Hi, I'd like you to start on a folding six-rotor drone for an equipment rental firm. Their customers do mapping, inspection and light delivery. It's a different crew every week, and nobody is gentle with the kit. They would take 300 a year. It carries 3 kg, hung underneath on four M4 screws at 112 x 100 mm and fed through an M8 four-pole socket. Payloads are up to 250 mm tall. The firm already owns the batteries: 44.4 V, 16 Ah, 130 x 180 x 74 mm, 3.9 kg. I want 24 minutes in the air on one, which leaves about 1,450 W to fly on. Aim for 9.6 kg ready to fly without payload, so one person can lift it out of the van.

It launches from a 1.85 m mat and travels folded on a van shelf 720 mm square and 600 mm high. Unfolding it and changing the battery must need no tools. Expect landings at 1.5 m/s with the full payload. People will also lean on a folded arm: 50 N sideways at a motor mustn't leave anything bent. Each motor mount has to take 74 N upward. Body and battery compartment should be IP54. A switch on the body and a radio command must each be able to stop all the motors. Depot staff must be able to replace a damaged motor unit or leg with hand tools and no soldering.

Keep the build cost under €1,900 without the battery. We're a metalworking and plastics shop. Nobody here lays up composites, and our injection press takes parts up to about 300 mm across.

## Design

**What the loads add up to**

I work with 11 kg ready to fly, which is above the 9.6 kg asked, because metal has to do the work of composites here. With 3 kg of payload that is 14 kg, so each rotor lifts 14 × 9.81 / 6 = 23 N in hover. The 74 N pull at a motor acts 340 mm outside the folding joint and bends it by 25 N·m. A landing at 1.5 m/s brings ½ × 14 × 1.5² = 15.8 J, plus the weight's work as the legs give.

**Rotors that fit the mat and the battery**

Six 21 x 7 inch propellers (533 mm) stand on a 1,135 mm circle. Neighbouring rotors are 567.5 mm apart, so their tips clear by 34 mm, and the span is 1,668 mm. With the same gap, 24 inch propellers would span 1.90 m, which is more than the mat.

Smaller ones cost energy. I estimate 0.55 N·m per rotor at 3,600 rpm in hover, which is 207 W at the shaft. Six of them at 80% efficiency draw about 1,550 W, or 622 Wh in 24 minutes, out of the battery's 710. Hover power rises as diameter falls, so 18 inch propellers would need about 725 Wh and fail.

Each propeller sits directly on a 6010 outrunner with 1.0 N·m lasting torque, which gives about 40 N of thrust. Two 688 bearings carry the shaft. The lower one is bonded against its shoulder and takes the thrust. The upper one slides on a wave washer, which preloads both.

**A metal frame inside a nylon skin**

A moulded carbon body would carry everything, but we can't make one. A load-bearing nylon body is too soft. A 50 mm stub of 30.6 mm outside and 27 mm inside, at about 1 GPa, would tilt its motor by 5 degrees under 74 N.

So the skin keeps weather out, and a frame takes the moments. Six 6061 root blocks stand between a 4 mm 7075 floor plate and a 2 mm deck, 41 mm apart. At a block, 74 N makes 35 N·m, which becomes about 860 N of pull and push in the two plates. Plates are laser cut, and blocks are sawn from one profile and milled.

The skin is 410 mm across and hollow, too big for our press, so it is rotationally moulded in PA6 with a 3 mm wall. Its inside is rough, so the floor plate stands on 4 mm spacers that pass through the belly onto the battery box, 1 mm clear of the nylon. The 235 mm lid fits the press. It is ASA, so the satellite receiver can sit under it.

**Arms that fold down past the legs**

Folded upward, the arms would reach about 840 mm, far above the 600 mm shelf. Detachable arms get lost in a rental fleet. So they fold down by 90 degrees.

The arm is a bent 25 x 1.5 mm tube of 6061-T4 that climbs 35 mm through two bends. When folded, that rise moves the motor unit outward, and it passes the leg's foot by about 5 mm, or nearly 4 when the machine's weight spreads the legs; a straight arm would hit it. The folded machine is about 640 mm across and 502 mm high.

A plain hinge would let the pin's 0.13 mm of play show as about 2 mm at the motor, and it would grow with wear. Instead, a hand-turned M33 x 1.5 collar draws the two joint faces together, and the pin is left loose in its tongue. Five nested disc springs press two fibre washers with about 1,600 N. At a 3.8 mm mean radius and friction of 0.36 they hold 4.4 N·m, more than twice the arm's own moment, so a loosened arm stays where it is put.

Folded, the 10 x 5 mm tongue takes side knocks alone: 50 N × 340 mm / 41.7 mm³ = 408 MPa. That rules out 6061 and calls for 7075, which yields at 503.

**Motor units that unplug**

Each speed controller lies under its motor, against a thermal pad on the housing. At 1,800 housings a year, die casting in A380 beats milling them from solid, and the cost target decides it. The casting has 1.5 degrees of draft, and only fits, seats and holes are machined. Two screws clamp it on the arm and a set screw keeps the motor upright. Covers and propeller blades are injection moulded in glass-filled nylon.

**Legs that are the springs**

Separate dampers would add mass and wearing parts, so the legs bend. They lean out 20 degrees. At about 1,300 N each and 16 mm of travel the pair absorbs 20.8 J, against the 18 J that arrives.

The moment at the mount's mouth is 1,300 × sin 20° × 376 mm = 167 N·m. An 18 x 1 mm tube alone would see 777 MPa there. A 15.9 x 1.5 mm liner bonded in its upper 230 mm brings that to 406 MPa, and the bare part below sees 401. The push along the leg, 1,300 N × cos 20°, adds 10 and 23 MPa. But the feet also spread, by 16 mm / tan 20° = 44 mm. That lengthens the lever to 173 mm, and 225 N·m make 546 MPa at the mouth. At the liner's lower end the lever grows from 66 to about 99 mm, which makes about 600 MPa in the bare tube. Both are past the yield of 503. Both tubes are 7075. The skids are 16 x 1 mm tube with rubber caps.

**Battery and wiring**

The battery slides between foam pads in a folded 1.2 mm 5052 box under the body. A hinged door with an over-centre latch shuts on a firm pad, so no strap is needed. Door and seal reach 0.5 mm past the box above and below. If they ended 0.5 mm short of it, the seal would cover only 0.7 mm of the 1.2 mm edges there.

The anti-spark plug is good for 110 A lasting and 180 A at peak, against 90 and 150 A for six drives. It feeds a board with a 30 A fuse for each arm, so one short costs one rotor. Leads run inside the arms. A coil of 55 mm of slack lies in each socket, of which the fold takes 25. At the motor end, plugs and slack let the unit be unplugged in the open.

The body switch and the radio's relay lie in one loop that enables the gate drivers' supply, so either stops all drives. The flight controller stands on four 0.5 N/mm dampers under a 4 mm tray. With about 96 g on 2 N/mm it bounces at 23 Hz, well below the rotors' 60.

**Putting it together and taking it apart**

The floor plate is screwed to the box through the spacers in the skin's belly, so no nylon is clamped. Root blocks, legs and sockets follow, each hinge being built aside first. Then come the power board, the arms with their finished motor units, the deck, the lid and the propellers.

A leg with its skid comes off by one M4 bolt, and a motor unit by three screws and two plugs. A bent arm is slower: it is bonded and pinned to its hinge half, so the hinge pin has to come out.

**Check against the brief**

- Payload 3 kg on the given screws and socket: met. The posts end 312 mm above ground, or 296 in a hard landing, against 250.
- 24 minutes: to be flown; on paper 12% of the battery is left. With the 18% that 1,450 W would leave, it flies 22.4 minutes.
- 1,450 W: missed with full payload, at about 1,550 W. Since hover power follows mass to the power 1.5, about 0.65 kg must come out. Walls of 1 mm in the arm tubes and 1.4 mm in the sockets would save only 0.24 kg, and let the motors spring about 30% further. How soft the arms may be has to be worked out first, and the other 0.41 kg is to be found.
- 9.6 kg: missed, at an estimated 11 kg. Metal and nylon instead of composites are the reason. With those 0.65 kg gone it would weigh 10.35 kg, and I know no cheap way lower: is that light enough for you?
- Mat and shelf: met, at 1,668 of 1,850 mm spread and about 640 x 502 mm folded, against 720 x 600.
- No tools to unfold or change the battery: met, as collars, blades, latch and plug work by hand.
- 74 N at a motor: the socket sees 43 of 276 MPa, the hinge half in the arm 51 of 503 and the arm 36 of 145. How far a hand-tight collar lets the joint open is to be tested.
- 50 N on a folded arm: to be tested. The tongue's root sees 408 of 503 MPa, but the pin's hole lies just beyond it and takes half the width. If over 60% of the moment gets that far, the tongue must be thicker; that is to be worked out first. Much above 60 N the tongue starts to bend.
- Landing at 1.5 m/s: missed on paper, as the legs see about 620 of 503 MPa. They need thicker walls and a new sum, which also counts the rubber caps' grip on the ground. The 190 MPa I estimate in the mounts grows with the moment, and the root blocks above them may bed in slightly, which calls for 7075 there too. The box's 1.2 mm floor, which carries battery and payload, has to be worked out for 6.9 kg × 2,600 N / 14 kg = 1,280 N. Then all of it is to be drop tested.
- IP54: to be tested. The door's seal covers the box's edges all round, but rain can enter an arm by the clamp's slit, where foam has to shield the plugs and a rubber seal the body.
- Motor stop by switch and by radio: met by the circuit. The delay of about 0.7 s is to be tested. The switch lies inside the ring of rotors, so while they turn the radio is the safe way. The radio has to be set to hold its relay as it stands if the link is lost, as opening it in flight would drop the machine. The flight controller must be set to land it then and stop the rotors, or to stop them at once on the ground, so that nobody has to reach in.
- Motor unit and leg changed with hand tools: met, by screws and plugs, without soldering.
- €1,900: not costed. The nylon skin, bent tubes, folded box and cast housings serve it, but the sum has to be done before release.

The model that follows does not have the lighter parts or stronger legs yet. Next come:

1. The lost link, tried with the transmitter switched off: on the ground without propellers, then in low flight with nobody near. Nothing is released before both work.
2. Stronger legs, then a weight list with them and the hover sum again. This holds up release too, as the flight time hangs on it.
3. Your answer on the weight, which release waits for as well.

design.py (build123d, millimetres) builds the pieces and their assembly, and ends with product, the parts list, where each made piece names the folder of its shop programs. Its other words: bodies: what moves as one, the first standing still; joins: how the copies of a body hold; joints: a tree, each at 0 in the pose drawn; stops: copies that meet at the end of a range; cables: drawn only; order: each copy with the way it comes from, and how far; show: about six seconds of the product at work; bends: pressed aside as the other moves; carries: the load of its use; yearly: how many are made in a year; spec: the ratings, loads, sizes and flows of such a product; drives: what moves each axis; tools: tool points with their payload; balances: it walks, flies, swims or balances. Part 1 of 3:

FILE: design.py
"""Six-rotor flight platform with S-curved folding arms, a hollow white body, a battery box and two skids."""

import functools
import math

from build123d import *


FOOT = (Align.CENTER, Align.CENTER, Align.MIN)
HEAD = (Align.CENTER, Align.CENTER, Align.MAX)
CUT = Mode.SUBTRACT
LEAD_IN = 0.4
GLUE_GAP = 0.2
SEAL_T, SEAL_GAP, NYLON_T = 1, 0.8, 0.5
CLEAR = {2: 2.1, 2.5: 2.9, 3: 3.4, 4: 4.5}
PITCH = {2.5: 0.45, 3: 0.5, 4: 0.7, 5: 0.8}

# Layout
ARMS = 6
WHEELBASE = 1135
ROTOR_R = WHEELBASE / 2
ROOT_Z = 448
PROPELLER_D = 533
ROTOR_ANGLES = (87, 90, 102, 95, 98, 96)

# Body: rows are height above the arm roots, radius to a side, radius to a corner
SHELL_ROWS = [(-33, 101, 116), (-27, 113, 128), (-16, 125, 139), (-3, 130, 144), (13, 124, 137), (29, 107.8, 118.8)]
SHELL_WALL = 3
STUB_END = 205
STUB_LINE = [(90, 26), (140, 19), (172, 15.4), (191, 15.3), (201, 17.5)]
STUB_BLEND = 18
STUB_BORE, STUB_BORE_DEPTH = 27, 55
SEAM = (107, 118)
LEDGE_Z = 25
HATCH_SIDE, HATCH_CORNER, HATCH_EAR, HATCH_FILLET = 101, 40, 6, 4
BELLY_Z = ROOT_Z + SHELL_ROWS[0][0]
FLOOR_Z = BELLY_Z + SHELL_WALL
SPACER_L, PLATE_SPACER, SPACER_HOLE = 4, (8, 4.3), 8.5
LAMP_SIZE, LAMP_Y, LAMP_Z, LAMP_SLOPE = (17, 6), -117, 21, 44
PANEL_D, PANEL_PITCH, PANEL_BEZEL, PANEL_L, PANEL_HOLE = 8, 0.75, 11, 14, 8.2
SWITCH_Y, SWITCH_BOSS, SWITCH_WALL, OUTLET_AT = 131, (20, 30, 8), 3.15, (-81, 46)
VENT_AT, MEMBRANE = (81, 46), (12, 0.4)
LEAD_SLOT, FOAM_SQUEEZE = (52, 17), 1

# Lid
LID_ROWS = [(29, 106.2, 117.2), (41, 85, 92), (50, 53, 56), (54, 18, 18.5)]
LID_WALL, LID_RIM = 2, 3
LID_SCREW_R, LID_SEAT_Z, LID_BOSS, LID_PAD, LID_POCKET = 99.5, 31, 8, 6.4, 5.2
LID_GASKET_T, LID_GASKET_GAP = 3, 2
INSERT_D, INSERT_L = 3.5, 3

# Folding joint, measured outward from the stub's end
SOCKET_SHANK, SOCKET_BORE, CABLE_BORE, CABLE_RISE, CABLE_CHAMFER = 128, 22, 12, 3.8, 0.7
THREAD_D, THREAD_PITCH, THREAD_PLAY = 33, 1.5, 0.08
FLANGE_D, SOCKET_FLANGE, RELIEF_W, THREAD_END, NOSE_D, JOINT_FACE = 36, 1.2, 2.5, 10, 31, 22
ORING_CORD, ORING_GAP, GROOVE_W = 1.5, 1.2, 2
HINGE_DROP, HINGE_R, TONGUE_R, TONGUE_W, FRICTION_T, THRUST_T, FORK_PLAY = 8, 6, 5, 5, 0.8, 1.2, 0.4
HINGE_PIN, HINGE_PIN_L, PIN_TIP, PIN_HEAD, PIN_PITCH, PIN_HEAD_L, PIN_KEY, PIN_SPOT = 5, 15, 0.8, 8, 1, 5.2, (4, 2.5), 8.5
DISCS, DISC, DISC_CONE, DISC_TRAVEL = 5, (10, 5.2, 0.5), 0.25, 0.19
HINGE_Z, DISC_STACK = JOINT_FACE - HINGE_R, DISCS * DISC[2] + DISC_CONE - DISC_TRAVEL
FORK, PIN_Y = (-FRICTION_T - FORK_PLAY, TONGUE_W + FRICTION_T), -FRICTION_T - THRUST_T - DISC_STACK
POCKET_W, POCKET_DEPTH, POCKET_CORNER = 10.3, 4.7, 1.6
POCKET_BACK = FORK[0] - POCKET_DEPTH
KNUCKLE_FLANGE, SPIGOT_L, SPIGOT_BORE = 4, 40, 18.5
BRAID_D, BRAID_BORE, BRAID_TAIL, BRAID_GRIP = 8.6, 7.6, 55, 8
COLLAR_D, COLLAR_GAP, COLLAR_LIP, COLLAR_TAPER, COLLAR_SLIDE = 37, 0.4, 5, 2, 24
COLLAR_MOUTH, COLLAR_THREAD, COLLAR_BORE, COLLAR_EYE = 33.4, (2.6, 10), 31.4, 25.4
COLLAR_AT = SOCKET_FLANGE + COLLAR_GAP
COLLAR_L = JOINT_FACE + KNUCKLE_FLANGE + COLLAR_LIP - COLLAR_AT
FLUTES, FLUTE_D, FLUTE_DEPTH, FLUTE_FROM = 12, 10, 0.6, 5
FOLD = 90
DOWEL_D, DOWEL_L, DOWEL_AT, KEY_SCREW, KEY_AT = 3, 4, 33, (2.5, 4), 14
PRESS, RUN, SLIP = 0.02, 0.03, 0.1

# Arm
ARM_D, ARM_WALL = 25, 1.5
ARM_CHAMFER = 0.5
ARM_FROM = STUB_END + JOINT_FACE + KNUCKLE_FLANGE
BEND_R, BEND_ANGLE, BEND_STRAIGHT, BEND_MIDDLE = 75, 28, 38, 351
BEND = math.radians(BEND_ANGLE)
BEND_RUN = 2 * BEND_R * math.sin(BEND) + BEND_STRAIGHT * math.cos(BEND)
ARM_RISE = 2 * BEND_R * (1 - math.cos(BEND)) + BEND_STRAIGHT * math.sin(BEND)
SLEEVE_MOUTH, SLEEVE_STOP = -78, -52
ARM_INNER = BEND_MIDDLE - BEND_RUN / 2 - ARM_FROM
ARM_OUTER = ROTOR_R + SLEEVE_STOP - BEND_MIDDLE - BEND_RUN / 2

# Pod, measured from where the arm's axis meets the rotor's
POD_D, POD_TOP, POD_RIM, POD_EDGE = 72, 4, -14.7, 2
POD_WALL, POD_DECK, DRAFT = 2.2, 1, 1.5
SEAT_D, SEAT_Z = 58, 3.4
SLEEVE_D, NECK_END, NECK_SECTION = 30, -32.5, (13.5, 3.8, 13.8)
RIB_X, RIB_SIZE, RIB_TOP, RIB_EDGE = -63, (24, 10, 3), 16.5, 0.8
NECK_BORE, NECK_WALL_X, NECK_ROOM, SLEEVE_STOCK = 23, -36.5, (10.8, 2.4, 11.2), 0.3
LUG_W, LUG_Z, LUG_KNEE, LUG_TOE, SLIT_W = 13.6, -21.5, -55, -42, 2.6
CLAMP_X, CLAMP_Z, CLAMP_FACE, CLAMP_SPOT = (-72, -59), -17.5, 6, 6
GROMMET_D, GROMMET_Z, GROMMET_END, ARM_PLUG_L = 12, -4.6, -31, 8
INLINE_X, INLINE_Z, INLINE_PLUG_L = -130, (2, -5.2), 10
POST_R, POST_ANGLES, POD_BOSS = 26.5, (58, 125, 235, 302), 8
COVER_T, COVER_GAP, COVER_POST, COVER_POCKET, COVER_FLOOR, COVER_LIP, COVER_FILLET = 2, 1.35, 9, 6.2, 1.8, 1.4, 0.5
GASKET_T, GASKET_W = 2, 3
LENS_W, LENS_TOP, LENS_PROUD, WINDOW_W = 14, -3, 1.2, 12
BOARD_T, BOARD_HOLE, WIRE_HOLE = 1.6, 3.2, 2.15
ESC_D, ESC_FLAT, ESC_TOP = 63, -29, -1
PHASE_X, PHASE_Y, PHASE_HOLE, LEAD_D, BULLET, BULLET_L = 22, (-11.8, 0, 11.8), 5, 3, 2, 6
SUPPLY_PAD, PULSE_PAD_X = (-25, 2.6), -20.4
SIGNAL_D, SUPPLY_LIE, SIGNAL_LIE = 2.6, (1.9, 1), -2.1
SLACK_R, SOCKET_TURNS, ARM_TURNS, POD_TURNS = 9.3, 2, 4, 2
PAD_SIZE, PAD_X, PAD_T = (30, 34), 3, 2.5
COVER_TOP = POD_RIM - COVER_GAP
ESC_FACE = ESC_TOP - BOARD_T

# Motor, 6010 outrunner with 24 slots and 28 poles
MOTOR_D, RING_BORE, RING_Z = 66.7, 63.4, (7, 26)
POLES, MAGNET_W, MAGNET_Z, AIR_GAP = 28, 5.6, (12, 23), 0.3
SLOTS, STATOR_D, STATOR_BORE, STATOR_YOKE, STATOR_Z, STACK = 24, 60, 32, 38, 12.5, 10
TOOTH_W, SHOE, COIL_W, COIL_R, COIL_OVER = 2.6, (1, 6), 4.6, (19.5, 28), 3
BASE_D, BASE_Z, SHOULDER_D, TOWER_D, TOWER_TOP, TOWER_BORE, BASE_RECESS = 66, (4.3, 6.4), 35, 22, 28, 14, 17
BEARING = (8, 16, 5)
BEARING_Z = (8.5, TOWER_TOP - BEARING[2])
WAVE, WAVE_ROOM = (15.7, 13, 0.2, 1.4), 1
NOTCHES, NOTCH_W, NOTCH_DEPTH, NOTCH_ARC = 6, 6, 2.5, 12
MOTOR_PCD, MOTOR_TAP = 25, 7
BELL_TOP, BELL_EDGE, BELL_ROOF, BELL_BORE, BELL_SPIGOT, BELL_BOSS, BELL_CONE = 32.5, 1.5, 29.5, 60, 2.5, 28, 34
VENTS, VENT_R, VENT_W, VENT_ARC = 6, 23.5, 7, 26
SHAFT_HEAD, SHAFT_HEAD_L, SHAFT_END, SHAFT_TAP, SHAFT_PRESS, SHIM_D = 10, 3, BEARING_Z[0] + 0.3, 10, 0.025, 10.5

# Propeller
HUB_Z, HUB_T, HUB_MIDDLE, HUB_END, HUB_PCD, PIVOT_R = 35.5, 5, 13.5, 8.5, 20, 23
CLAMP_GAP, CLAMP_T, CLAMP_WINDOW = 8, 2.5, (10, 7)
BUSH_D, BUSH_BORE, SPACER_D, BLADE_SWING = 8, 4.2, 5, [-104, 115]
WASHER_D, WASHER_T, FRICTION_CORD, STOP_BORE, STOP_T, EYE_D, EYE_PLAY = 17, 0.5, 2, 13, 1.4, 18, 0.3
EYE_T, EYE_BORE = CLAMP_GAP - WASHER_T - STOP_T - EYE_PLAY, BUSH_D + EYE_PLAY
BLADE_Z = HUB_Z + HUB_T + CLAMP_GAP - WASHER_T - EYE_T / 2
BLADE_L, BLADE_EDGE, BLADE_CAMBER, BLADE_STATIONS = PROPELLER_D / 2 - PIVOT_R, 0.9, 0.04, 31
# from the pivot, nose ahead, tail behind, pitch angle, thickness, lift, share of aerofoil
BLADE_ROWS = [(0, 7.8, 7.8, 0, 4.4, 0, 0), (9, 8, 8.5, 1, 4.4, 0, 0), (20, 12.5, 19, 13, 4.4, 0, 0.6), (32, 13, 33, 20, 4.3, 0, 1), (41, 13, 36, 21, 4.2, 0, 1),
              (56, 12, 32, 19, 4, 0.2, 1), (77, 11, 27, 16, 3.6, 0.6, 1), (122, 9.5, 21, 11.5, 3, 1.4, 1), (190, 7.5, 14, 8, 2.2, 2.8, 1), (BLADE_L, 6, 8.5, 6, 1.5, 4, 1)]

# Landing gear, measured up the leg from the skid's axis
SKID_X, SKID_D, SKID_L, LEG_D, TUBE_WALL, LEG_LEAN = 239, 16, 410, 18, 1, 20
LINER_D, LINER_WALL, LINER_L = 25.4 * 5 / 8, 1.5, 230
CAP_D, CAP_L, CAP_END, CAP_WALL, CAP_GRIP, CAP_GROOVE, CAP_BAND = 26, 35, 20, 4, 0.8, 1, 6
SKID_Z = CAP_D / 2
LEG_SPAN = (BELLY_Z - SKID_Z) / math.cos(math.radians(LEG_LEAN))
MOUNT_X = SKID_X - (BELLY_Z - SKID_Z) * math.tan(math.radians(LEG_LEAN))
TEE_D, TEE_TOP, TEE_SEAT, TEE_BOLT = 21, 42, 12, 20
CROSS_D, CROSS_L, SKID_PIN_L = 19, 50, 20
SADDLE_W, SADDLE_TOP, SADDLE_FLARE = 22, 10, 6  # where socket and cross sleeve meet
EAR_X, EAR_W, EAR_Z, EAR_FILLET, EAR_SLIT, PINCH = 17, 10, 29, 3, (2, 24), (13, 35.5)
MOUNT_D, MOUNT_NECK, MOUNT_MOUTH, MOUNT_CONE, MOUNT_ROOT, MOUNT_BOLT = 24, 27, 52, 32, 9, 40
MOUNT_SEAT, MOUNT_SLIT, MOUNT_KEEL, MOUNT_BAR = 4, (2, 26), 27.6, 62
MOUNT_AT, MOUNT_BOSS, MOUNT_RIM, MOUNT_PLAY, MOUNT_GAP, NUT_SEAT = 91.5, (31, 50, 9), 3, 0.5, 1.4, 4.5
LEG_L = LEG_SPAN - MOUNT_SEAT - TEE_SEAT

# Battery box
BOX_W, BOX_L, BOX_Z, SHEET, BOX_FLANGE = 142, 222, 319, 1.2, 17
BOX_H = BELLY_Z - SHEET - BOX_Z
EDGE_BREAK = 0.3
DOOR_T, DOOR_SEAL_T, DOOR_SEAL_GAP, DOOR_SEAL_W = 2, 3, 2, 5
DOOR_Y = -BOX_L / 2 + DOOR_T
BOX_FRONT, BOX_BACK = DOOR_Y + DOOR_SEAL_GAP, BOX_L / 2 - 2 * SHEET
BOX_SCREWS = [(x, y) for x in (-61.5, 61.5) for y in (-50, 0, 50)]
BACK_RIVETS = [(x, BOX_L / 2 - 10.5) for x in (-50, 0, 50)]
LAP, LAP_Z, LAP_RIVETS = 14, 3, [(BOX_L / 2 - 8, z) for z in (20, 75)]
CLINCH_D, CLINCH_HOLE = 7.9, 5.4
PAYLOAD_POSTS, POST_D, POST_L, POST_HEAD = [(x, y) for x in (-56, 56) for y in (-50, 50)], 7.1, 8, (9, 0.6)
PACK, HANDLE, HANDLE_Z = (130, 180, 74), (70, 20, 16, 1.5), 18
MAT, MAT_T, THICK_FOAM, TOP_PAD, TOP_PAD_X, DOOR_PAD_W, PAD_PRESS = (128, 56), 5, 15, (20, 150), 36, 120, 1
PACK_Y, PACK_Z = BOX_BACK + SHEET - MAT_T - PACK[1] / 2, BOX_Z + SHEET + MAT_T
PACK_FRONT = PACK_Y - PACK[1] / 2
MAIN_Y, MAIN_BODY, MAIN_SCREWS, MAIN_POLE, MAIN_D = -90, (29, 14), 19.5, 7, 6.5
MAIN_MOUTH, MAIN_L, MAIN_PLUG_L = 11, 15, 18
LATCH_Z, LATCH_W, LATCH_END, LATCH_RIVETS, KEEPER_RIVETS, LEAF_T = 363, 14, -66, (-90, -74), (-4, 4), 1
LATCH_PIVOT, BAIL_PIN, HOOK, BAIL_D, LATCH_OPEN = (5.5, -95), (3, -85), (3.2, -111.3), 1.6, 120
HINGE_L, HINGE_LEAF, HINGE_EYE, HINGE_RIVETS, RIVET_INSET = 70, 13, 3, (-26, 26), 8
DOOR_Z, DOOR_H = (BOX_Z + BELLY_Z) / 2, BELLY_Z - BOX_Z + 1
DOOR_AXIS = (-BOX_W / 2 - HINGE_EYE / 2, -BOX_L / 2 - HINGE_EYE / 2)

# Inside the body
BLOCK_R, BLOCK_L, BLOCK_WALL, BLOCK_FOOT, BLOCK_FILLET, DECK_TAP, ROOT_KEY = STUB_END - SOCKET_SHANK, 24, 3, (48, 6), 2, 7, (4, 5)
BLOCK_BORE, BLOCK_LEG, KEY_SLOT = 26, 6.5, 6
BLOCK_W = BLOCK_BORE + 2 * BLOCK_WALL
FOOT_SCREWS, HEAD_SCREWS = ([(BLOCK_R + BLOCK_L / 2 + x, side * y) for x in (-7, 7) for side in (-1, 1)] for y in (20, 13))
PLATE_T, PLATE_NOTCH, PLATE_FILLET, PLATE_NOSE, PLATE_WINDOW = 4, 78, 3, (212, 30), 88
PLATE_Z = BELLY_Z + SPACER_L
PLATE_TOP = PLATE_Z + PLATE_T
STAND_D, STAND_L = 4.2, 25
STANDS = [(x, y) for x in (-45, 45) for y in (-26, 26)]
PDB_SIDE, PDB_CORNER = 52, 6
PDB_Z = PLATE_Z + STAND_L
PDB_TOP = PDB_Z + BOARD_T
XT30_BODY, XT30_Y, XT30_POLE, XT30_PINS, XT30_HOLE = (15.5, 10.2, 5.2), -3, 2.5, 40, 1.9
SIGNAL_BODY, SIGNAL_Y, BUS_AT, BUS_BODY, SPARE_AT, SPARE_BODY = (7.6, 9.9, 4.8), 10.5, (0, 24), (26, 4.5, 6), (-22, 10), (7.5, 5.8, 7)
FEED_AT, TERMINAL, TERMINAL_PINS, TERMINAL_HOLE, LUG = [(-10, -23), (10, -23)], (10, 7), (4, 2.54), 1.475, (10, 1.2, 20, 7)
DECK_D, DECK_T, DECK_Z = 180, 2, ROOT_Z + BLOCK_W / 2
DECK_SLOTS = [(x, 0, 36, 6) for x in (-50, -39, -28, 0, 28, 39, 50)] + [(s * x, t * 40, l, 6) for s in (-1, 1) for t in (-1, 1) for x, l in ((28, 26), (40, 20))]
DECK_PORT = (0, 30, 32, 12)
DAMPERS, DAMPER_HOLE, DAMPER_D, DAMPER_GAP, DAMPER_WALL = [(x, y) for x in (-16, 16) for y in (-11, 11)], 6, 11, 8, 0.6
TRAY, TRAY_CORNER, TRAY_T, DAMPER_SEAT = (70, 48), 8, 4, 9.5
TRAY_Z = DECK_Z + DECK_T + DAMPER_GAP
AUTOPILOT, GNSS, GNSS_Y, RADIO, RADIO_Y = (58, 40, 17), (46, 14), 62, (44, 26, 12), -60


def turned(*corners):
    """Revolves an outline of (diameter, z) corners about Z."""
    with BuildPart() as part:
        with BuildSketch(Plane.XZ) as section:
            Polygon(*[(d / 2, z) for d, z in corners], align=None)
        revolve(section.sketch, Axis.Z)
    return part.part


def ring(outside, bore, length, z=0):
    return turned((bore, z), (outside, z), (outside, z + length), (bore, z + length))


def rod(start, way, d, length):
    """A cylinder from a point along a direction: a cross hole, or a pin."""
    return Solid.make_cylinder(d / 2, length, Plane(origin=start, z_dir=way))


def polar(r, angle):
    return (r * math.cos(math.radians(angle)), r * math.sin(math.radians(angle)))


def taper(height):
    """What the draft takes off a diameter over that height."""
    return 2 * abs(height) * math.tan(math.radians(DRAFT))


# ---------------------------------------------------------------- body

def hexagon(side, corner, z=0):
    """The body's plan: six gently bowed sides and round corners, which point to the arms."""
    share = (0, 0.38, 1, 0.38)
    points = [(*polar(side + (corner - side) * share[k % 4], 90 + 15 * k), z) for k in range(4 * ARMS)]
    return Wire([Edge.make_spline(points, periodic=True, parameters=list(range(4 * ARMS + 1)))])


def hexagon_prism(side, corner, z0, z1):
    return Solid.extrude(Face(hexagon(side, corner, z0)), (0, 0, z1 - z0))


def dome(rows, wall=0):
    """Lofts the plan through the rows, a wall's thickness inside them."""
    sections = []
    for k, (z, side, corner) in enumerate(rows):
        below, above = rows[max(k - 1, 0)], rows[min(k + 1, len(rows) - 1)]
        slope = Vector(above[1] - below[1], above[0] - below[0]).normalized() * wall
        sections.append(hexagon(side - slope.Y, corner - slope.Y, z + slope.X))
    return Solid.make_loft(sections)


def star(wall):
    """The core with its six stubs blended in, a wall's thickness inside the skin."""
    with BuildPart() as stub:
        with BuildSketch():
            with BuildLine():
                flank = Spline(*[(x, r - wall) for x, r in STUB_LINE])
                Polyline(flank @ 1, (STUB_END - wall, STUB_LINE[-1][1] - wall), (STUB_END - wall, 0), (STUB_LINE[0][0], 0), flank @ 0)
            make_face()
        revolve(axis=Axis.X)
    with BuildPart() as body:
        add(dome(SHELL_ROWS, wall))
        with PolarLocations(0, ARMS):
            add(stub.part, rotation=(45, 0, 0))
        roots = [e for e in body.edges() if e.geom_type == GeomType.BSPLINE and ARM_D < e.bounding_box().size.Z < 2 * ARM_D and e.length > 3 * ARM_D]
        fillet(roots, STUB_BLEND + wall)
        # A flat boss on the rear flank for the arming switch
        top, foot, high = SWITCH_BOSS
        add(Solid.make_cone(top / 2 - wall / 2, foot / 2 - wall / 2, high, Plane((0, SWITCH_Y - (wall and SWITCH_WALL), 0), z_dir=(0, -1, 0))))
    return body.part


@functools.cache
def shell_skin():
    """The closed outside of the body, with the recess for the lid."""
    with BuildPart() as skin:
        add(star(0))
        add(hexagon_prism(*SEAM, LEDGE_Z, LEDGE_Z + 10), mode=CUT)
    return skin.part


def lid_screws():
    return [polar(LID_SCREW_R, 30 + 60 * k) for k in range(ARMS)]


def mount_plan(more=0):
    """The outline of a leg mount's boss, that much larger all round."""
    length, width, corner = MOUNT_BOSS
    with BuildSketch() as plan:
        RectangleRounded(length + 2 * more, width + 2 * more, corner + more)
    return plan.sketch


def hatch():
    """The opening under the lid, with an ear for each screw."""
    corner, tip = HATCH_SIDE / math.cos(math.radians(30)), LID_SCREW_R - HATCH_EAR * math.sqrt(2)
    side = [Vector(polar(corner, -30)), Vector(HATCH_SIDE, tip - HATCH_SIDE), Vector(tip, 0), Vector(HATCH_SIDE, HATCH_SIDE - tip)]
    with BuildSketch() as opening:
        with BuildLine():
            FilletPolyline(*[p.rotate(Axis.Z, 30 + 60 * k) for k in range(ARMS) for p in side], radius=[HATCH_CORNER, HATCH_FILLET, HATCH_EAR, HATCH_FILLET] * ARMS, close=True)
        make_face()
    return opening.sketch


def shell_room():
    """The hollow of the body."""
    with BuildPart() as room:
        add(star(SHELL_WALL))
        split(bisect_by=Plane.XY.offset(LEDGE_Z - SHELL_WALL), keep=Keep.BOTTOM)
        split(bisect_by=Plane.XY.offset(FLOOR_Z - ROOT_Z), keep=Keep.TOP)
        with PolarLocations(STUB_END - SHELL_WALL, ARMS):
            add(turned((STUB_BORE - 1, 0), (STUB_BORE + 4, -2.5), (STUB_BORE + 4, 1), (STUB_BORE - 1, 1)), rotation=(0, 90, 0), mode=CUT)
    return room.part


def make_shell():
    # The root blocks alone align the sockets: each stub leaves 0.6 all round, which an elastic adhesive fills
    skin, room, opening, well = shell_skin(), shell_room(), hatch(), mount_plan(MOUNT_PLAY)
    with BuildPart() as shell:
        add(skin)
        add(room, mode=CUT)
        with PolarLocations(0, ARMS):
            add(rod((STUB_END, 0, 0), (-1, 0, 0), STUB_BORE, STUB_BORE_DEPTH), mode=CUT)
        with BuildSketch(Plane.XY.offset(LEDGE_Z)):
            add(opening)
            with Locations(*lid_screws()):
                Circle(INSERT_D / 2)
        extrude(amount=-2 * SHELL_WALL, mode=CUT)
        with BuildSketch(Plane.XY.offset(LAMP_Z + 2 * SHELL_WALL)):
            with Locations((0, LAMP_Y)):
                RectangleRounded(*LAMP_SIZE, 2)
        extrude(amount=-5 * SHELL_WALL, mode=CUT)
        with BuildSketch(Plane.XY.offset(SHELL_ROWS[0][0])):
            with Locations(*BOX_SCREWS):
                Circle(SPACER_HOLE / 2)
            with PolarLocations(MOUNT_AT, 2):
                add(well)
            with Locations(VENT_AT):
                Circle(CLEAR[4] / 2)
            with Locations(OUTLET_AT):
                Circle(PANEL_HOLE / 2)
            with Locations((0, MAIN_Y)):
                SlotOverall(*LEAD_SLOT)
        extrude(amount=2 * SHELL_WALL, mode=CUT)
        add(rod((0, SWITCH_Y, 0), (0, -1, 0), PANEL_HOLE, 2 * SHELL_WALL), mode=CUT)
    return shell.part


def make_lid():
    brim, side, corner = LID_ROWS[0]
    rim_z, crown = LEDGE_Z + LID_GASKET_GAP, LID_ROWS[-1][0]
    with BuildPart() as hollow:
        add(dome(LID_ROWS, LID_WALL))
        add(hexagon_prism(side - LID_RIM, corner - LID_RIM, LEDGE_Z, crown), mode=Mode.INTERSECT)
        add(hexagon_prism(side - LID_RIM, corner - LID_RIM, LEDGE_Z, brim - 1))
        with BuildSketch(Plane.XY.offset(LEDGE_Z)):
            with PolarLocations(LID_SCREW_R + LID_BOSS / 2, ARMS, 30):
                SlotCenterToCenter(LID_BOSS, LID_BOSS)
        extrude(amount=crown - LEDGE_Z, taper=-1, mode=CUT)
    with BuildPart() as lid:
        add(dome(LID_ROWS))
        add(hexagon_prism(side, corner, rim_z, brim))
        add(hollow.part, mode=CUT)
        with Locations(*lid_screws()):
            add(ring(LID_PAD, 0, LID_GASKET_GAP, LEDGE_Z))
            add(turned((0, LEDGE_Z), (CLEAR[2.5], LEDGE_Z), (CLEAR[2.5], LID_SEAT_Z), (LID_POCKET, LID_SEAT_Z), (LID_POCKET + taper(10), LID_SEAT_Z + 10), (0, LID_SEAT_Z + 10)), mode=CUT)
    return lid.part


def make_lid_gasket():
    _, side, corner = LID_ROWS[0]
    with BuildPart() as gasket:
        add(hexagon_prism(side, corner, 0, LID_GASKET_T))
        add(hexagon_prism(side - LID_RIM, corner - LID_RIM, 0, LID_GASKET_T), mode=CUT)
    return gasket.part


def make_status_lamp():
    with BuildPart() as lamp:
        with BuildSketch():
            RectangleRounded(LAMP_SIZE[0] - GLUE_GAP, LAMP_SIZE[1] - GLUE_GAP, 2)
        extrude(amount=9, both=True)
        split(bisect_by=Plane.XY.rotated((LAMP_SLOPE, 0, 0)), keep=Keep.BOTTOM)
    return lamp.part


def at_roots(spots, arms=range(ARMS)):
    """Those spots at each of those arms."""
    return [tuple(Vector(spot).rotate(Axis.Z, 60 * k))[:2] for k in arms for spot in spots]


def make_floor_plate():
    # It stands on six spacers on the box's roof, so it takes its height from the belly's moulded outside, and clears the rough inside by 1 mm
    tip, half = BLOCK_R + BLOCK_L + 1, BLOCK_FOOT[0] / 2 + 1
    with BuildPart() as plate:
        with BuildSketch() as outline:
            Polygon(*at_roots([(tip, -half), (tip, half), polar(PLATE_NOTCH, 30)]), align=None)
            fillet(outline.vertices(), PLATE_FILLET)
            RectangleRounded(*PLATE_NOSE, PLATE_FILLET)
            Circle(PLATE_WINDOW / 2, mode=CUT)
            with Locations(*BOX_SCREWS):
                Circle(CLEAR[4] / 2, mode=CUT)
            with Locations(*STANDS):
                Circle(STAND_D / 2, mode=CUT)
            with Locations(*at_roots(FOOT_SCREWS)):
                Circle(2, mode=CUT)
        extrude(amount=PLATE_T)
    return plate.part


def block_section():
    """A root block's extruded section about the arm's axis: a ring on two legs with feet."""
    r, low, (wide, thick) = BLOCK_W / 2, PLATE_TOP - ROOT_Z, BLOCK_FOOT
    with BuildSketch() as section:
        with Locations((0, low)):
            Rectangle(BLOCK_W, r - low, align=FOOT[1:])
            Rectangle(wide, thick, align=FOOT[1:])
            Rectangle(BLOCK_W - 2 * BLOCK_LEG, -low, align=FOOT[1:], mode=CUT)
        Circle(r - 0.2)
        fillet([v for v in section.vertices() if low + thick < v.Y < 0], BLOCK_FILLET)
        Circle(BLOCK_BORE / 2 - 0.5, mode=CUT)
    return section.sketch


def make_root_block():
    # Along X from its inner face; it turns the arm's moment, and over a leg the landing's, into a pull and a push in deck and floor plate
    section, r, c = block_section(), BLOCK_W / 2, LEAD_IN
    with BuildPart() as block:
        with BuildSketch(Plane.YZ):
            add(section)
        extrude(amount=BLOCK_L)
        add(turned((0, 0), (BLOCK_BORE, 0), (BLOCK_BORE, BLOCK_L - c), (BLOCK_BORE + 2 * c, BLOCK_L), (0, BLOCK_L)), rotation=(0, 90, 0), mode=CUT)
        add(rod((BLOCK_L / 2, 0, 0), (0, 0, 1), ROOT_KEY[0], r), mode=CUT)
        with Locations(*[Location((x - BLOCK_R, y, r), (180, 0, 0)) for x, y in HEAD_SCREWS]):
            add(tapped(3, DECK_TAP), mode=CUT)
        with Locations(*[(x - BLOCK_R, y, PLATE_TOP - ROOT_Z) for x, y in FOOT_SCREWS]):
            Cylinder(CLEAR[4] / 2, BLOCK_FOOT[1], align=FOOT, mode=CUT)
    return block.part


def make_power_board():
    pins, pitch = TERMINAL_PINS
    with BuildPart() as board:
        with BuildSketch() as outline:
            RegularPolygon(PDB_SIDE, ARMS, major_radius=False, rotation=30)
            fillet(outline.vertices(), PDB_CORNER)
            with Locations(*STANDS):
                Circle(BOARD_HOLE / 2, mode=CUT)
            with Locations(*FEED_AT), GridLocations(pitch, pitch, pins, pins):
                Circle(TERMINAL_HOLE / 2, mode=CUT)
            with PolarLocations(0, ARMS), Locations((XT30_PINS, XT30_Y - XT30_POLE), (XT30_PINS, XT30_Y + XT30_POLE)):
                Circle(XT30_HOLE / 2, mode=CUT)
        extrude(amount=BOARD_T)
    return board.part


def make_deck():
    with BuildPart() as deck:
        with BuildSketch():
            Circle(DECK_D / 2)
            with PolarLocations(BLOCK_R + BLOCK_L / 2, ARMS):
                RectangleRounded(BLOCK_L, BLOCK_W + 4, PLATE_FILLET)
            for x, y, length, width in DECK_SLOTS:
                with Locations((x, y)):
                    SlotOverall(length, width, rotation=90, mode=CUT)
            with Locations(DECK_PORT[:2]):
                SlotOverall(*DECK_PORT[2:], mode=CUT)
            with Locations(*at_roots(HEAD_SCREWS)):
                Circle(CLEAR[3] / 2, mode=CUT)
            with Locations(*DAMPERS):
                Circle(DAMPER_HOLE / 2, mode=CUT)
        extrude(amount=DECK_T)
    return deck.part


def make_tray():
    # Its mass lowers the mount's modes, and the dampers' heads are sunk in it, so that they stand close together under the autopilot
    with BuildPart() as tray:
        with BuildSketch():
            RectangleRounded(*TRAY, TRAY_CORNER)
        extrude(amount=TRAY_T)
        with Locations(*[(*at, TRAY_T) for at in DAMPERS]):
            CounterBoreHole(DAMPER_HOLE / 2, DAMPER_SEAT / 2, TRAY_T - DECK_T)
    return tray.part


def make_damper():
    # A thin hollow ball of 0.5 N/mm: on four the autopilot bounces at 23 Hz and rocks at 34 Hz at most, under the rotors' 55 to 63 Hz in hover
    lip, neck, top, wall = DAMPER_HOLE + 2.5, DAMPER_HOLE, DAMPER_GAP + DECK_T, 2 * DAMPER_WALL
    ball = [(lip, 0), (lip, 1), (DAMPER_D, 3), (DAMPER_D, DAMPER_GAP - 3), (lip, DAMPER_GAP - 1), (lip, DAMPER_GAP)]
    hollow = [(3, DAMPER_GAP - DAMPER_WALL), (lip - 1.5 * wall, DAMPER_GAP - 1), (DAMPER_D - wall, DAMPER_GAP - 3.2), (DAMPER_D - wall, 3.2), (lip - 1.5 * wall, 1), (3, DAMPER_WALL)]
    return turned((3, -DECK_T - 1.5), (lip - 2, -DECK_T - 1.5), (lip, -DECK_T), (neck, -DECK_T), (neck, 0), *ball, (neck, DAMPER_GAP), (neck, top), (lip, top), (lip - 2, top + 1.5), (3, top + 1.5), *hollow)


def cased(size, corner=3):
    """The case of a bought unit."""
    with BuildPart() as case:
        with BuildSketch():
            RectangleRounded(size[0], size[1], corner)
        extrude(amount=size[2])
        chamfer(case.edges().group_by(Axis.Z)[-1], corner / 3)
    return case.part


def make_autopilot():
    return cased(AUTOPILOT)


def make_radio():
    return cased(RADIO)


def make_gnss():
    d, h = GNSS
    return turned((0, 0), (d, 0), (d, h - 4), (d - 8, h), (0, h))


def keyed(length, width, height):
    """A plug's body along X, with two corners cut off so that it goes in one way only."""
    w, key = width / 2, height / 4
    with BuildPart() as body:
        with BuildSketch(Plane.YZ):
            Polygon((-w, -2 * key), (w - key, -2 * key), (w, -key), (w, key), (w - key, 2 * key), (-w, 2 * key), align=None)
        extrude(amount=length)
    return body.part


def socket_of(length, width, height, depth):
    """A keyed socket along X, its mouth at x = 0."""
    with BuildPart() as socket:
        with Locations((-length / 2, 0, 0)):
            Box(length, width, height)
        with Locations((-depth, 0, 0)):
            add(keyed(depth, width - 2, height - 2), mode=CUT)
    return socket.part


def plug_of(length, width, height, depth):
    with BuildPart() as plug:
        add(keyed(length, width, height))
        with Locations((-depth, 0, 0)):
            add(keyed(depth, width - 2 + 2 * PRESS, height - 2 + 2 * PRESS))
    return plug.part


def make_drive_socket():
    return socket_of(*XT30_BODY, 6)


def make_drive_plug():
    return plug_of(INLINE_PLUG_L, *XT30_BODY[1:], 6)


def make_signal_socket():
    return socket_of(*SIGNAL_BODY, 5)


def make_signal_plug(length=2):
    return plug_of(length, *SIGNAL_BODY[1:], 5)


def make_bus_socket():
    return socket_of(BUS_BODY[2], *BUS_BODY[:2], 5)


def make_bus_plug():
    return plug_of(2, *BUS_BODY[:2], 5)


def make_outlet_socket():
    return socket_of(SPARE_BODY[2], *SPARE_BODY[:2], 5)


def make_outlet_plug():
    return plug_of(2, *SPARE_BODY[:2], 5)


def make_pack_socket():
    # QS8 panel socket along X; its flange bears on the roof of the box
    with BuildPart() as socket:
        add(socket_of(MAIN_L, *MAIN_BODY, 9))
        with BuildSketch(Plane.YZ.offset(-MAIN_MOUTH)):
            SlotOverall(2 * MAIN_SCREWS + 9, MAIN_BODY[1] + 4)
            Rectangle(*MAIN_BODY, mode=CUT)
            with Locations((-MAIN_SCREWS, 0), (MAIN_SCREWS, 0)):
                Circle(1.5, mode=CUT)
        extrude(amount=4)
    return socket.part


def make_pack_plug():
    return plug_of(MAIN_PLUG_L, *MAIN_BODY, 9)


def panel_part(*front):
    """Goes into the shell from outside, on a gasket and with a nut; its bezel is at z = 0."""
    with BuildPart() as unit:
        add(turned((0, -PANEL_L), (PANEL_D, -PANEL_L), (PANEL_D, 0), (PANEL_BEZEL, 0), (PANEL_BEZEL - 1, 1.5), *front))
        with Locations((0, 0, -PANEL_L)):
            Box(5, 0.6, 5, align=HEAD)
    return unit.part


def make_arming_switch():
    # On the rear flank, between two arms
    return panel_part((6, 1.5), (6, 4), (0, 4))


def make_payload_outlet():
    # M8 round socket in the belly, with its sealing cap on
    return panel_part((9, 1.5), (9, 9), (8, 10), (0, 10))


def make_feed_terminal():
    side, high = TERMINAL
    with BuildPart() as terminal:
        Box(side, side, high, align=FOOT)
        add(ring(5, 0, high - 1, 1), mode=CUT)
    return terminal.part


def make_ring_lug():
    # For 8 AWG and an M5 screw; its barrel points along -Y
    wide, thick, reach, barrel = LUG
    with BuildPart() as lug:
        with BuildSketch():
            with Locations((0, -wide / 4)):
                SlotOverall(1.5 * wide, wide, rotation=90)
            Circle(2.65, mode=CUT)
        extrude(amount=thick)
        add(rod((0, -reach, barrel / 2), (0, 1, 0), barrel, reach - 8))
    return lug.part


# ---------------------------------------------------------------- folding joint and arm

def hinge_corner(r):
    """What is taken off the corner of a hinge's ear or tongue to round it about the pin, which lies along Y at the origin."""
    with BuildPart() as corner:
        with BuildSketch(Plane.XZ):
            Rectangle(2 * r, 2 * r, align=(Align.MIN, Align.MIN))
            Circle(r, mode=CUT)
        extrude(amount=NOSE_D, both=True)
    return corner.part


def drill_point(d):
    return round(0.3 * d, 1)


def cable_mouth():
    """The chamfer that eases the leads into a cable bore whose mouth faces -Z; it runs out toward the tongue."""
    wide = CABLE_BORE + 2 * CABLE_CHAMFER
    return Pos(0.1 - CABLE_CHAMFER - CABLE_RISE, 0) * turned((0, 0), (wide, 0), (wide - 6, 3), (0, 3))


def socket_outline():
    shank, c, relief = BLOCK_BORE - GLUE_GAP, LEAD_IN, SOCKET_FLANGE + RELIEF_W
    outside = [(NOSE_D - 2 * c, JOINT_FACE), (NOSE_D, JOINT_FACE - c), (NOSE_D, THREAD_END), (THREAD_D, THREAD_END - 1), (THREAD_D, relief), (NOSE_D, relief), (NOSE_D, SOCKET_FLANGE),
               (FLANGE_D, SOCKET_FLANGE), (FLANGE_D, 0), (shank, 0), (shank, 1 - SOCKET_SHANK), (shank - 1, -SOCKET_SHANK)]
    inside = [(SOCKET_BORE + 2 * c, -SOCKET_SHANK), (SOCKET_BORE, c - SOCKET_SHANK), (SOCKET_BORE, 0), (0, drill_point(SOCKET_BORE)), (0, JOINT_FACE)]
    return outside, inside


def make_arm_socket():
    # Along Z from the stub's end, +X down; M33 x 1.5 for the collar, whose relief holds the O-ring
    # The shank runs through the stub into the root block, where a set screw in its slot keeps the motor upright, however long the stub came out
    # A pocket in the near ear holds the free disc springs and the thrust washer on the pin's axis, below the flank, while the tongue goes in
    outside, inside = socket_outline()
    pin, head, c = Vector(HINGE_DROP, 0, HINGE_Z), PIN_Y - PIN_HEAD_L, LEAD_IN
    with BuildPart() as socket:
        add(turned(*outside, *inside))
        add(rod((-CABLE_RISE, 0, 0), (0, 0, 1), CABLE_BORE, JOINT_FACE), mode=CUT)
        with Locations(Location((0, 0, JOINT_FACE), (180, 0, 0))):
            add(cable_mouth(), mode=CUT)
        with BuildSketch(Plane.XY.offset(THREAD_END)):
            with Locations((-CABLE_RISE, FORK[0])):
                Rectangle(NOSE_D, FORK[1] - FORK[0], align=(Align.MIN, Align.MIN))
            # The ledge and the flats under the ears are the folded arm's stop
            with Locations((HINGE_DROP + HINGE_R, 0)):
                Rectangle(NOSE_D, NOSE_D, align=(Align.MIN, Align.CENTER))
        extrude(amount=JOINT_FACE, mode=CUT)
        with BuildSketch(Plane.XY.offset(HINGE_Z - POCKET_W / 2)):
            with Locations((HINGE_DROP, FORK[0])):
                RectangleRounded(POCKET_W, 2 * POCKET_DEPTH, POCKET_CORNER)
        extrude(amount=JOINT_FACE, mode=CUT)
        with BuildSketch(Plane.YZ.offset(-CABLE_RISE)):
            Polygon((FORK[0], JOINT_FACE - c), (FORK[1], JOINT_FACE - c), (FORK[1] + c, JOINT_FACE), (FORK[0] - c, JOINT_FACE), align=None)
        extrude(amount=NOSE_D, mode=CUT)
        with Locations(pin):
            add(hinge_corner(HINGE_R), mode=CUT)
        add(rod(pin, (0, 1, 0), HINGE_PIN, NOSE_D), mode=CUT)
        add(rod(pin, (0, -1, 0), PIN_HEAD, NOSE_D), mode=CUT)
        add(rod(pin + (0, head, 0), (0, -1, 0), PIN_SPOT, NOSE_D), mode=CUT)
        with BuildSketch(Plane.YZ):
            with Locations((0, BLOCK_L / 2 - SOCKET_SHANK)):
                SlotOverall(KEY_SLOT, ROOT_KEY[0] + SLIP, rotation=90)
        extrude(amount=-NOSE_D, mode=CUT)
    return socket.part


def knuckle_outline():
    spigot, end, c = ARM_D - 2 * ARM_WALL - GLUE_GAP, KNUCKLE_FLANGE + SPIGOT_L, LEAD_IN
    outside = [(spigot - 1, end), (spigot, end - 1), (spigot, KNUCKLE_FLANGE), (NOSE_D - 2 * c, KNUCKLE_FLANGE), (NOSE_D, KNUCKLE_FLANGE - c), (NOSE_D, 0)]
    floor = KNUCKLE_FLANGE + 3
    inside = [(0, 0), (0, floor - drill_point(SPIGOT_BORE)), (SPIGOT_BORE, floor), (SPIGOT_BORE, end - c), (SPIGOT_BORE + 2 * c, end)]
    return outside, inside


def make_knuckle():
    # Along Z from the joint face, +X down; the collar's lip bears behind its flange, and the flat under the flange is the stop
    # The pin has play in the tongue, so that the faces and the collar bear the flight loads, and the pin none
    # The tongue stands to one side of the middle, which leaves room for the springs, and has a friction washer bonded on each flank
    # It alone takes a knock against the folded arm, so the knuckle is of 7075
    outside, inside = knuckle_outline()
    with BuildPart() as tongue:
        with Locations((HINGE_DROP, TONGUE_W / 2, 0)):
            Box(2 * TONGUE_R, TONGUE_W, HINGE_R + TONGUE_R, align=HEAD)
        with Locations(*[Location((HINGE_DROP, 0, -HINGE_R), (0, turn, 0)) for turn in (90, 180)]):
            add(hinge_corner(TONGUE_R), mode=CUT)
    with BuildPart() as knuckle:
        add(turned(*outside, *inside))
        split(bisect_by=Plane.YZ.offset(HINGE_DROP + HINGE_R), keep=Keep.BOTTOM)
        add(rod((-CABLE_RISE, 0, 0), (0, 0, 1), CABLE_BORE, inside[2][1]), mode=CUT)
        add(cable_mouth(), mode=CUT)
        add(tongue.part)
        add(rod((HINGE_DROP, TONGUE_W, -HINGE_R), (0, -1, 0), HINGE_PIN + SLIP, 2 * TONGUE_W), mode=CUT)
        add(rod((0, 0, KNUCKLE_FLANGE + DOWEL_AT), (1, 0, 0), DOWEL_D - PRESS, ARM_D), mode=CUT)
    return knuckle.part


def hinge_pin_outline():
    d, c = HINGE_PIN - RUN, PIN_TIP
    return [(d - 2 * c, HINGE_PIN_L), (d, HINGE_PIN_L - c), (d, 0), (PIN_HEAD - 1.2, 0), (PIN_HEAD, -0.6), (PIN_HEAD, -PIN_HEAD_L)]


def make_hinge_pin():
    # Its head, M8 x 1, is screwed into the near ear until the disc springs press with 1600 N, and locked there:
    # the two friction washers then hold 4.4 N m against the arm's own 1.9, and may wear by 0.1 before the pin is taken up
    key, deep = PIN_KEY
    with BuildPart() as pin:
        add(turned((0, HINGE_PIN_L), *hinge_pin_outline(), (0, -PIN_HEAD_L)))
        with BuildSketch(Plane.XY.offset(-PIN_HEAD_L)):
            RegularPolygon(key / 2, 6, major_radius=False)
        extrude(amount=deep, mode=CUT)
    return pin.part


def make_disc_spring():
    # Drawn free, with its bore at z = 0
    outside, bore, thick = DISC
    return turned((bore, 0), (outside, DISC_CONE), (outside, DISC_CONE + thick), (bore, thick))


def make_thrust_washer():
    # Takes the discs' rim; its square tail stands on the pocket's floor, so that neither it nor the discs turn with the tongue
    r = DISC[0] / 2
    with BuildPart() as washer:
        with BuildSketch() as outline:
            Circle(r)
            Rectangle(2 * r, POCKET_W / 2 - SLIP, align=FOOT[1:])
            fillet(outline.vertices().group_by(Axis.Y)[-1], LEAD_IN)
            Circle(DISC[1] / 2, mode=CUT)
        extrude(amount=THRUST_T)
    return washer.part


def make_lead_sleeve():
    # Wrap-round braid that keeps the leads together and off the hinge's edges, with 1.7 of play all round in the cable bores
    # The fold draws 19 of its tail out, 25 on the outer side, so its end stays in the socket's wide bore
    return ring(BRAID_D, BRAID_BORE, BRAID_TAIL + BRAID_GRIP + MAT_T + 1, -BRAID_TAIL)


def make_sleeve_bush():
    # In the knuckle's spigot, +X down: it holds braid and leads fast, so that the fold draws on the slack in the socket
    with BuildPart() as bush:
        with BuildSketch():
            Circle((SPIGOT_BORE + FOAM_SQUEEZE) / 2)
            with Locations((-CABLE_RISE, 0)):
                Circle((BRAID_D - FOAM_SQUEEZE) / 2, mode=CUT)
        extrude(amount=MAT_T)
    return bush.part

def collar_outline():
    lip, c, (start, end), groove = COLLAR_L - COLLAR_LIP, LEAD_IN, COLLAR_THREAD, ARM_D + 2 * ORING_GAP
    near, far = (lip + (COLLAR_LIP + side * GROOVE_W) / 2 for side in (-1, 1))
    outside = [(COLLAR_D - 2 * c, 0), (COLLAR_D, c), (COLLAR_D, COLLAR_L - COLLAR_TAPER), (COLLAR_D - 2 * COLLAR_TAPER, COLLAR_L)]
    inside = [(COLLAR_EYE + 2 * c, COLLAR_L), (COLLAR_EYE, COLLAR_L - c), (COLLAR_EYE, far), (groove, far), (groove, near), (COLLAR_EYE, near), (COLLAR_EYE, lip), (COLLAR_BORE, lip),
              (COLLAR_BORE, end + RELIEF_W), (COLLAR_MOUTH, end + RELIEF_W), (COLLAR_MOUTH, end), (THREAD_D, end), (THREAD_D, start), (COLLAR_MOUTH, start), (COLLAR_MOUTH, 0.6), (COLLAR_MOUTH + 0.6, 0)]
    return outside, inside


def make_collar():
    # A union nut: four turns on the socket's thread, and its lip draws the knuckle's face tight on the socket's; its mouth stays clear of the flange
    # Off the thread it is slid back, and stays there by the O-ring in its eye, which grips the arm
    outside, inside = collar_outline()
    with BuildPart() as collar:
        add(turned(*outside, *inside))
        with BuildSketch(Plane.XY.offset(FLUTE_FROM)):
            with PolarLocations((COLLAR_D + FLUTE_D) / 2 - FLUTE_DEPTH, FLUTES):
                Circle(FLUTE_D / 2)
        extrude(amount=COLLAR_L, mode=CUT)
    return collar.part


def arm_line():
    """The arm's centre line, from its root along X."""
    run, rise = BEND_R * math.sin(BEND), BEND_R * (1 - math.cos(BEND))
    with BuildLine(Plane.XZ) as line:
        root = Line((0, 0), (ARM_INNER, 0))
        up = RadiusArc(root @ 1, (ARM_INNER + run, rise), -BEND_R)
        climb = Line(up @ 1, (ARM_INNER + BEND_RUN - run, ARM_RISE - rise))
        over = RadiusArc(climb @ 1, (ARM_INNER + BEND_RUN, ARM_RISE), BEND_R)
        Line(over @ 1, (ARM_INNER + BEND_RUN + ARM_OUTER, ARM_RISE))
    return line.wire()


def make_arm():
    # Its ends are chamfered, so that the root goes through the collar's O-ring without cutting it
    path = arm_line()
    with BuildPart() as arm:
        with BuildSketch(Plane.YZ):
            Circle(ARM_D / 2)
            Circle(ARM_D / 2 - ARM_WALL, mode=CUT)
        sweep(path=path)
        chamfer([end.outer_wire().edge() for end in arm.faces().filter_by(Plane.YZ)], ARM_CHAMFER)
        add(rod((DOWEL_AT, 0, 0), (0, 0, -1), DOWEL_D + SLIP, ARM_D), mode=CUT)
        add(rod((ARM_INNER + BEND_RUN + ARM_OUTER - KEY_AT, 0, ARM_RISE), (0, 1, 0), KEY_SCREW[0] + SLIP, ARM_D), mode=CUT)
    return arm.part


# ---------------------------------------------------------------- pod

def oval(x, half_width, above, below):
    """A section of the pod's neck, widest at the arm's axis."""
    return Wire([Edge.make_ellipse(half_width, high, Plane.YZ.offset(x), start, start + 180) for high, start in ((above, 0), (below, 180))])


def posts():
    return [polar(POST_R, angle) for angle in POST_ANGLES]


def motor_screws():
    return [polar(MOTOR_PCD / 2, 45 + 90 * k) for k in range(4)]


def sleeve_core():
    """The hollow of sleeve and neck as cast."""
    r = NECK_BORE / 2
    with BuildPart() as core:
        add(Solid.make_cone(ARM_D / 2 - SLEEVE_STOCK, ARM_D / 2 - 3 * SLEEVE_STOCK, SLEEVE_STOP - SLEEVE_MOUTH - SLEEVE_STOCK, Plane.YZ.offset(SLEEVE_MOUTH)))
        add(Solid.make_loft([oval(SLEEVE_STOP - SLEEVE_STOCK, r, r, r), oval(NECK_WALL_X, *NECK_ROOM)]))
    return core.part


@functools.cache
def pod_casting():
    r, inside, w = SLEEVE_D / 2, POD_D - 2 * POD_WALL - taper(POD_RIM), LUG_W / 2
    with BuildPart() as lug:
        with BuildSketch(Plane.XZ):
            Polygon((SLEEVE_MOUTH, -10), (SLEEVE_MOUTH, LUG_Z), (LUG_KNEE, LUG_Z), (LUG_TOE, -12), (LUG_TOE, -10), align=None)
        extrude(amount=LUG_W, both=True)
        with BuildSketch(Plane.YZ.offset(SLEEVE_MOUTH)) as flanks:
            Polygon((-w, -10), (-w + taper(LUG_Z + 10) / 2, LUG_Z), (w - taper(LUG_Z + 10) / 2, LUG_Z), (w, -10), align=None)
            fillet(flanks.vertices().group_by(Axis.Y)[0], 1)
        extrude(amount=-SLEEVE_MOUTH, mode=Mode.INTERSECT)
    with BuildPart() as rib:
        with BuildSketch(Plane.XY.offset(ARM_D / 2)):
            with Locations((RIB_X, 0)):
                RectangleRounded(*RIB_SIZE)
        extrude(amount=RIB_TOP - ARM_D / 2, taper=2 * DRAFT)
        fillet(rib.edges().group_by(Axis.Z)[-1], RIB_EDGE)
    with BuildPart() as hollow:
        add(turned((0, POD_RIM), (inside, POD_RIM), (inside - taper(POD_RIM - POD_DECK), POD_DECK), (0, POD_DECK)))
        fillet(hollow.edges().sort_by(Axis.Z)[-1], 1)
        with Locations(*posts()):
            add(turned((0, ESC_TOP), (POD_BOSS, ESC_TOP), (POD_BOSS + 0.4, POD_DECK), (0, POD_DECK)), mode=CUT)
    with BuildPart() as casting:
        add(turned((0, POD_RIM), (POD_D - taper(POD_RIM), POD_RIM), (POD_D, 0), (POD_D - taper(POD_TOP), POD_TOP), (0, POD_TOP)))
        fillet(casting.edges().sort_by(Axis.Z)[-1], POD_EDGE)
        add(rod((SLEEVE_MOUTH, 0, 0), (1, 0, 0), SLEEVE_D, SLEEVE_STOP - SLEEVE_MOUTH + 2))
        add(Solid.make_loft([oval(SLEEVE_STOP + 2, r - 0.2, r - 0.2, r - 0.2), oval(NECK_END, *NECK_SECTION)]))
        add(lug.part)
        add(rib.part)
        add(hollow.part, mode=CUT)
        add(sleeve_core(), mode=CUT)
        with BuildSketch(Plane.XY.offset(-10)):
            with Locations((SLEEVE_MOUTH, 0)):
                SlotOverall(2 * (SLEEVE_STOP - SLEEVE_MOUTH - 1), SLIT_W)
        extrude(amount=LUG_Z + 9, taper=-DRAFT, mode=CUT)
        with BuildSketch(Plane.YZ.offset(inside / 2 - 2)):
            add(window(0))
        extrude(amount=8, mode=CUT)
    return casting.part


def window(gap):
    """The notch for the lamp's lens in the pod's wall."""
    w, top = WINDOW_W / 2 - gap, LENS_TOP - 1 - gap
    with BuildSketch() as notch:
        Polygon((-w, POD_RIM), (w, POD_RIM), (w - 0.4, top), (0.4 - w, top), align=None)
        fillet(notch.vertices().group_by(Axis.Y)[-1], 1.5)
    return notch.sketch


def make_pod_housing():
    # The sleeve clamps a 25 mm tube, and a set screw in a hole of the tube keeps it upright; the motor stands on four M3 on a 25 mm circle
    casting = pod_casting()
    with BuildPart() as housing:
        add(casting)
        add(ring(SEAT_D, 0, 1, SEAT_Z), mode=CUT)
        add(rod((SLEEVE_STOP, 0, 0), (-1, 0, 0), ARM_D + SLIP, SLEEVE_STOP - SLEEVE_MOUTH), mode=CUT)
        add(rod((SLEEVE_STOP, 0, GROMMET_Z), (1, 0, 0), GROMMET_D, GROMMET_END - SLEEVE_STOP), mode=CUT)
        add(rod((SLEEVE_STOP - KEY_AT, 0, 0), (0, 1, 0), KEY_SCREW[0], SLEEVE_D), mode=CUT)
        for x in CLAMP_X:
            add(rod((x, -CLAMP_FACE, CLAMP_Z), (0, -1, 0), CLAMP_SPOT, LUG_W), mode=CUT)
            add(rod((x, 0, CLAMP_Z), (0, -1, 0), CLEAR[3], LUG_W), mode=CUT)
            add(rod((x, 0, CLAMP_Z), (0, 1, 0), 3, LUG_W), mode=CUT)
        with Locations(*motor_screws()):
            add(turned((0, POD_DECK), (6.8, POD_DECK), (CLEAR[3], POD_DECK + 1.7), (CLEAR[3], POD_TOP), (0, POD_TOP)), mode=CUT)
        with Locations(*posts()):
            add(ring(3, 0, POD_TOP - ESC_TOP, ESC_TOP), mode=CUT)
        with Locations(*[(PHASE_X, y) for y in PHASE_Y]):
            add(ring(PHASE_HOLE, 0, POD_TOP - POD_DECK, POD_DECK), mode=CUT)
    return housing.part


def make_pod_cover():
    # Its four hollow posts press the controller against the housing
    d, low, seat = POD_D - taper(POD_RIM), COVER_TOP - COVER_T, ESC_FACE - COVER_FLOOR
    lip = d - 2 * GASKET_W - GLUE_GAP
    with BuildPart() as cover:
        add(turned((0, low), (d - 1, low), (d, low + 0.5), (d, COVER_TOP), (lip, COVER_TOP), (lip - 0.2, COVER_TOP + 2.5), (lip - 2 * COVER_LIP + 0.2, COVER_TOP + 2.5), (lip - 2 * COVER_LIP, COVER_TOP), (0, COVER_TOP)))
        with Locations(*posts()):
            add(turned((0, COVER_TOP), (COVER_POST + taper(ESC_FACE - COVER_TOP), COVER_TOP), (COVER_POST, ESC_FACE), (0, ESC_FACE)))
            add(turned((0, low), (COVER_POCKET + taper(seat - low), low), (COVER_POCKET, seat), (CLEAR[3], seat), (CLEAR[3], ESC_FACE), (0, ESC_FACE)), mode=CUT)
        fillet([e for e in cover.edges().filter_by_position(Axis.Z, COVER_TOP, COVER_TOP) if e.radius < lip / 2 - 1], COVER_FILLET)
    return cover.part


def make_pod_gasket():
    d = POD_D - taper(POD_RIM)
    return ring(d, d - 2 * GASKET_W, GASKET_T)


def make_lens():
    low, r = COVER_TOP - COVER_T, POD_D / 2
    notch = window(GLUE_GAP / 2)
    with BuildPart() as lens:
        with BuildSketch(Plane.YZ.offset(r - POD_WALL)):
            with Locations((0, (low + LENS_TOP) / 2)):
                RectangleRounded(LENS_W, LENS_TOP - low, 2.5)
        extrude(amount=POD_WALL + LENS_PROUD)
        Cylinder(r, 4 * low * -1, mode=CUT)
        with BuildSketch(Plane.YZ.offset(r - POD_WALL)):
            add(notch)
        extrude(amount=POD_WALL + LENS_PROUD)
        Cylinder(r + LENS_PROUD, 4 * low * -1, mode=Mode.INTERSECT)
    return lens.part


def make_controller():
    # Lies face down in the pod
    with BuildPart() as board:
        with BuildSketch():
            Circle(ESC_D / 2)
            with Locations((ESC_FLAT, 0)):
                Rectangle(10, ESC_D, align=(Align.MAX, Align.CENTER), mode=CUT)
            with Locations(*[(x, -y) for x, y in posts()]):
                Circle(BOARD_HOLE / 2, mode=CUT)
            with Locations(*[(PHASE_X, y) for y in PHASE_Y]):
                Circle(LEAD_D / 2, mode=CUT)
            with Locations(SUPPLY_PAD, (SUPPLY_PAD[0], -SUPPLY_PAD[1])):
                Circle(WIRE_HOLE / 2, mode=CUT)
        extrude(amount=BOARD_T)
    return board.part


def make_thermal_pad():
    with BuildPart() as pad:
        with BuildSketch():
            RectangleRounded(*PAD_SIZE, 3)
        extrude(amount=PAD_T)
    return pad.part


def three_way(*outside):
    """A split rubber seal along Z, +X down, which closes round an arm's leads; its holes are drawn as the leads stretch them."""
    with BuildPart() as seal:
        add(turned((0, outside[0][1]), *outside, (0, outside[-1][1])))
        with BuildSketch():
            with Locations(*[(-SUPPLY_LIE[1], side * SUPPLY_LIE[0]) for side in (1, -1)]):
                Circle(LEAD_D / 2)
            with Locations((-SIGNAL_LIE, 0)):
                Circle(SIGNAL_D / 2)
        extrude(amount=ARM_PLUG_L, both=True, mode=CUT)
    return seal.part


def make_grommet():
    return three_way((GROMMET_D + 1.1, -1.2), (GROMMET_D + 1.1, 0), (GROMMET_D + 0.8, 0), (GROMMET_D + 0.8, 4), (GROMMET_D - 1, 5))


def make_arm_plug():
    # A cup in the socket's inner end: it grips the leads, and keeps what enters the opened joint out of the body
    d = SOCKET_BORE + 1.2
    return three_way((d - 7, ARM_PLUG_L / 2), (d - 7, 0), (d, 0), (d, ARM_PLUG_L - 1.5), (d - 2, ARM_PLUG_L))


def make_plug_holder():
    # Slides into the arm's outer end with the pod's two plugs, +X down, and keeps the rain that enters by the sleeve's slit off them
    with BuildPart() as holder:
        with BuildSketch():
            Circle(ARM_D / 2 - ARM_WALL + FOAM_SQUEEZE / 2)
            for z, (_, width, height) in zip(INLINE_Z, (XT30_BODY, SIGNAL_BODY)):
                with Locations((-z, 0)):
                    Rectangle(height - FOAM_SQUEEZE, width - FOAM_SQUEEZE, mode=CUT)
        extrude(amount=MAT_T)
    return holder.part


def make_lead_bush():
    # Seals a phase lead through the motor's base and the pod's deck
    top = BASE_Z[1]
    return turned((LEAD_D, POD_DECK), (PHASE_HOLE - 0.6, POD_DECK), (PHASE_HOLE + 0.4, POD_DECK + 1), (PHASE_HOLE + 0.4, top), (PHASE_HOLE + 1.5, top), (PHASE_HOLE + 1.5, top + 1), (LEAD_D, top + 1))
